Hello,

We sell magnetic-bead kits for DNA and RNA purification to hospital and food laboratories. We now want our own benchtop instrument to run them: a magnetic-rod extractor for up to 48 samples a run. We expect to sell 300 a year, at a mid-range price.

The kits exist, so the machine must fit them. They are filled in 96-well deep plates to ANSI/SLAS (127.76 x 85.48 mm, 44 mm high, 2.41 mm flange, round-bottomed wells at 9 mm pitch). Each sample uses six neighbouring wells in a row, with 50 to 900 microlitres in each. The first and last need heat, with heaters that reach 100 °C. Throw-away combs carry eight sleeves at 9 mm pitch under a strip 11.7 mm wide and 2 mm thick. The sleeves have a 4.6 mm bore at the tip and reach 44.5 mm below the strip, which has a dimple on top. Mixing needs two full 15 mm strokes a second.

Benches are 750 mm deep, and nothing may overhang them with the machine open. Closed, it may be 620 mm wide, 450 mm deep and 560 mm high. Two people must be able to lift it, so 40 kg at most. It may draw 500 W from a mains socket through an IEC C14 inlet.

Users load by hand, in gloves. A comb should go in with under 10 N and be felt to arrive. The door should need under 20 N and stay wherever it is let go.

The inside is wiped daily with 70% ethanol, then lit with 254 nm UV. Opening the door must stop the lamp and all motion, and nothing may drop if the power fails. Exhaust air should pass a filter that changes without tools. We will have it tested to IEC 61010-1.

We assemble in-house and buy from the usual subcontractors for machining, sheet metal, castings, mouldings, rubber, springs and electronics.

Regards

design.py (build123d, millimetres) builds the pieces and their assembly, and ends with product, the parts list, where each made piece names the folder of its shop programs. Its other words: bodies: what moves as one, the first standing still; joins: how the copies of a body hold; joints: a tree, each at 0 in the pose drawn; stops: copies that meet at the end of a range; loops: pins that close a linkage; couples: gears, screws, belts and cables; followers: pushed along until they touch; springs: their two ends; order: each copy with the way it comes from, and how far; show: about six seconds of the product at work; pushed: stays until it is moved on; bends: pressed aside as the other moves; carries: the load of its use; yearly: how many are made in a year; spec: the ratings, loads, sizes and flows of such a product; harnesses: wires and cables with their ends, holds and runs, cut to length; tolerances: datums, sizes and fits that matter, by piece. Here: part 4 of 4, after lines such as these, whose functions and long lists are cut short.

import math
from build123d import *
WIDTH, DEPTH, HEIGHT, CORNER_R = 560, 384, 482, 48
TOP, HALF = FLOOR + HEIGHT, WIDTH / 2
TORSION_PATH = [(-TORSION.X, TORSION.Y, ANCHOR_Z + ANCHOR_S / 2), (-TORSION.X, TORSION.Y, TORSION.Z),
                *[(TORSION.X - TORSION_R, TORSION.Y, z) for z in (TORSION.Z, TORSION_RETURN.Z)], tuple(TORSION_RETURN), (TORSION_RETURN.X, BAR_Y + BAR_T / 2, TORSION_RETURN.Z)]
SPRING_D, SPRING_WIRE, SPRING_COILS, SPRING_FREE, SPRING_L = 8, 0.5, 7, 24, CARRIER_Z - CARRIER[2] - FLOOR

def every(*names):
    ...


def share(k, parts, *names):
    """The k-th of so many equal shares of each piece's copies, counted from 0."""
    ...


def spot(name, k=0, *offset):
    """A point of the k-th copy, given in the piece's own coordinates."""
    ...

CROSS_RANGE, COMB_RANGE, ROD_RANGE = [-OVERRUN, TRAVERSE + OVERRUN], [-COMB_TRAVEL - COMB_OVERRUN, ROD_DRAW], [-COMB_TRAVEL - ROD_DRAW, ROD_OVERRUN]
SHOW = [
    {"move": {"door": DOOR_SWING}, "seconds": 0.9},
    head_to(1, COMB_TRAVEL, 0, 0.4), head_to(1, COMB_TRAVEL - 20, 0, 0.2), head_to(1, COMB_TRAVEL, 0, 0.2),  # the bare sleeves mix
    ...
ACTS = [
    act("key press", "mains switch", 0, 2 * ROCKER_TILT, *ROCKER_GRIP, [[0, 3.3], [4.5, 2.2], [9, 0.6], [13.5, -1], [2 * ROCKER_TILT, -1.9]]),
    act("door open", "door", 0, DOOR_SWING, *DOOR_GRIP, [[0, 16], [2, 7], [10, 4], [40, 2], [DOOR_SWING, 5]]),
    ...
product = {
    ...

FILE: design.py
    "springs": [{"copy": f"Heater spring-{k + 1}", "from": ["frame", spot("Heater spring", k)], "to": [f"heater {k // 4 + 1}", spot("Heater spring", k, 0, 0, SPRING_L)]} for k in range(12)]
    + [{"copy": f"Rocker spring-{k + 1}", "from": ["rocker", spot("Rocker spring", k)], "to": [f"rocker plunger {k + 1}", spot("Rocker plunger", k)]} for k in range(2)]
    + [{"copy": "Torsion spring-1", "from": ["frame", TORSION_PATH[-1]], "to": ["door", TORSION_PATH[0]]}],
    "bends": [[f"Spill mat-{k + 1}", strip] for k in range(3) for strip in share(k, 3, "Heater strip")],
    "tolerances": {"together": [["Arm", "Yoke"]]},  # reamed with their top faces on one surface plate
    "show": SHOW,
    "carries": [{"on": ["Deck-1"], "newtons": 30}],
    "spec": {
        "size": [WIDTH, DEPTH + 10, TOP], "grams": 36000, "volts": 230, "watts": 330,
        "mates": [["Deck-1", "SBS nest"], ["Deep-well plate-1", "SBS plate"], ["Deep-well plate-1", "wells 96"], ["Heater strip-1", "pitch 9"], ["Rod frame-1", "pitch 9"]],
        "wetted": every("Deep-well plate", "Comb"), "meets": ["water", "ethanol"], "range_c": [10, 120],
        "hot": dict.fromkeys(every("Cartridge heater"), 120),
        "work": [{"drive": motor, "by": "motor", "out": slide, "travel": ends[1] - ends[0], "newtons": 50, "rated": 450}  # holding torque in N mm
                 for slide, motor, ends in (("traverse", "cross motor", CROSS_RANGE), ("comb lift", "comb motor", COMB_RANGE), ("rod lift", "rod motor", ROD_RANGE))],
        "acts": ACTS,
    },
}
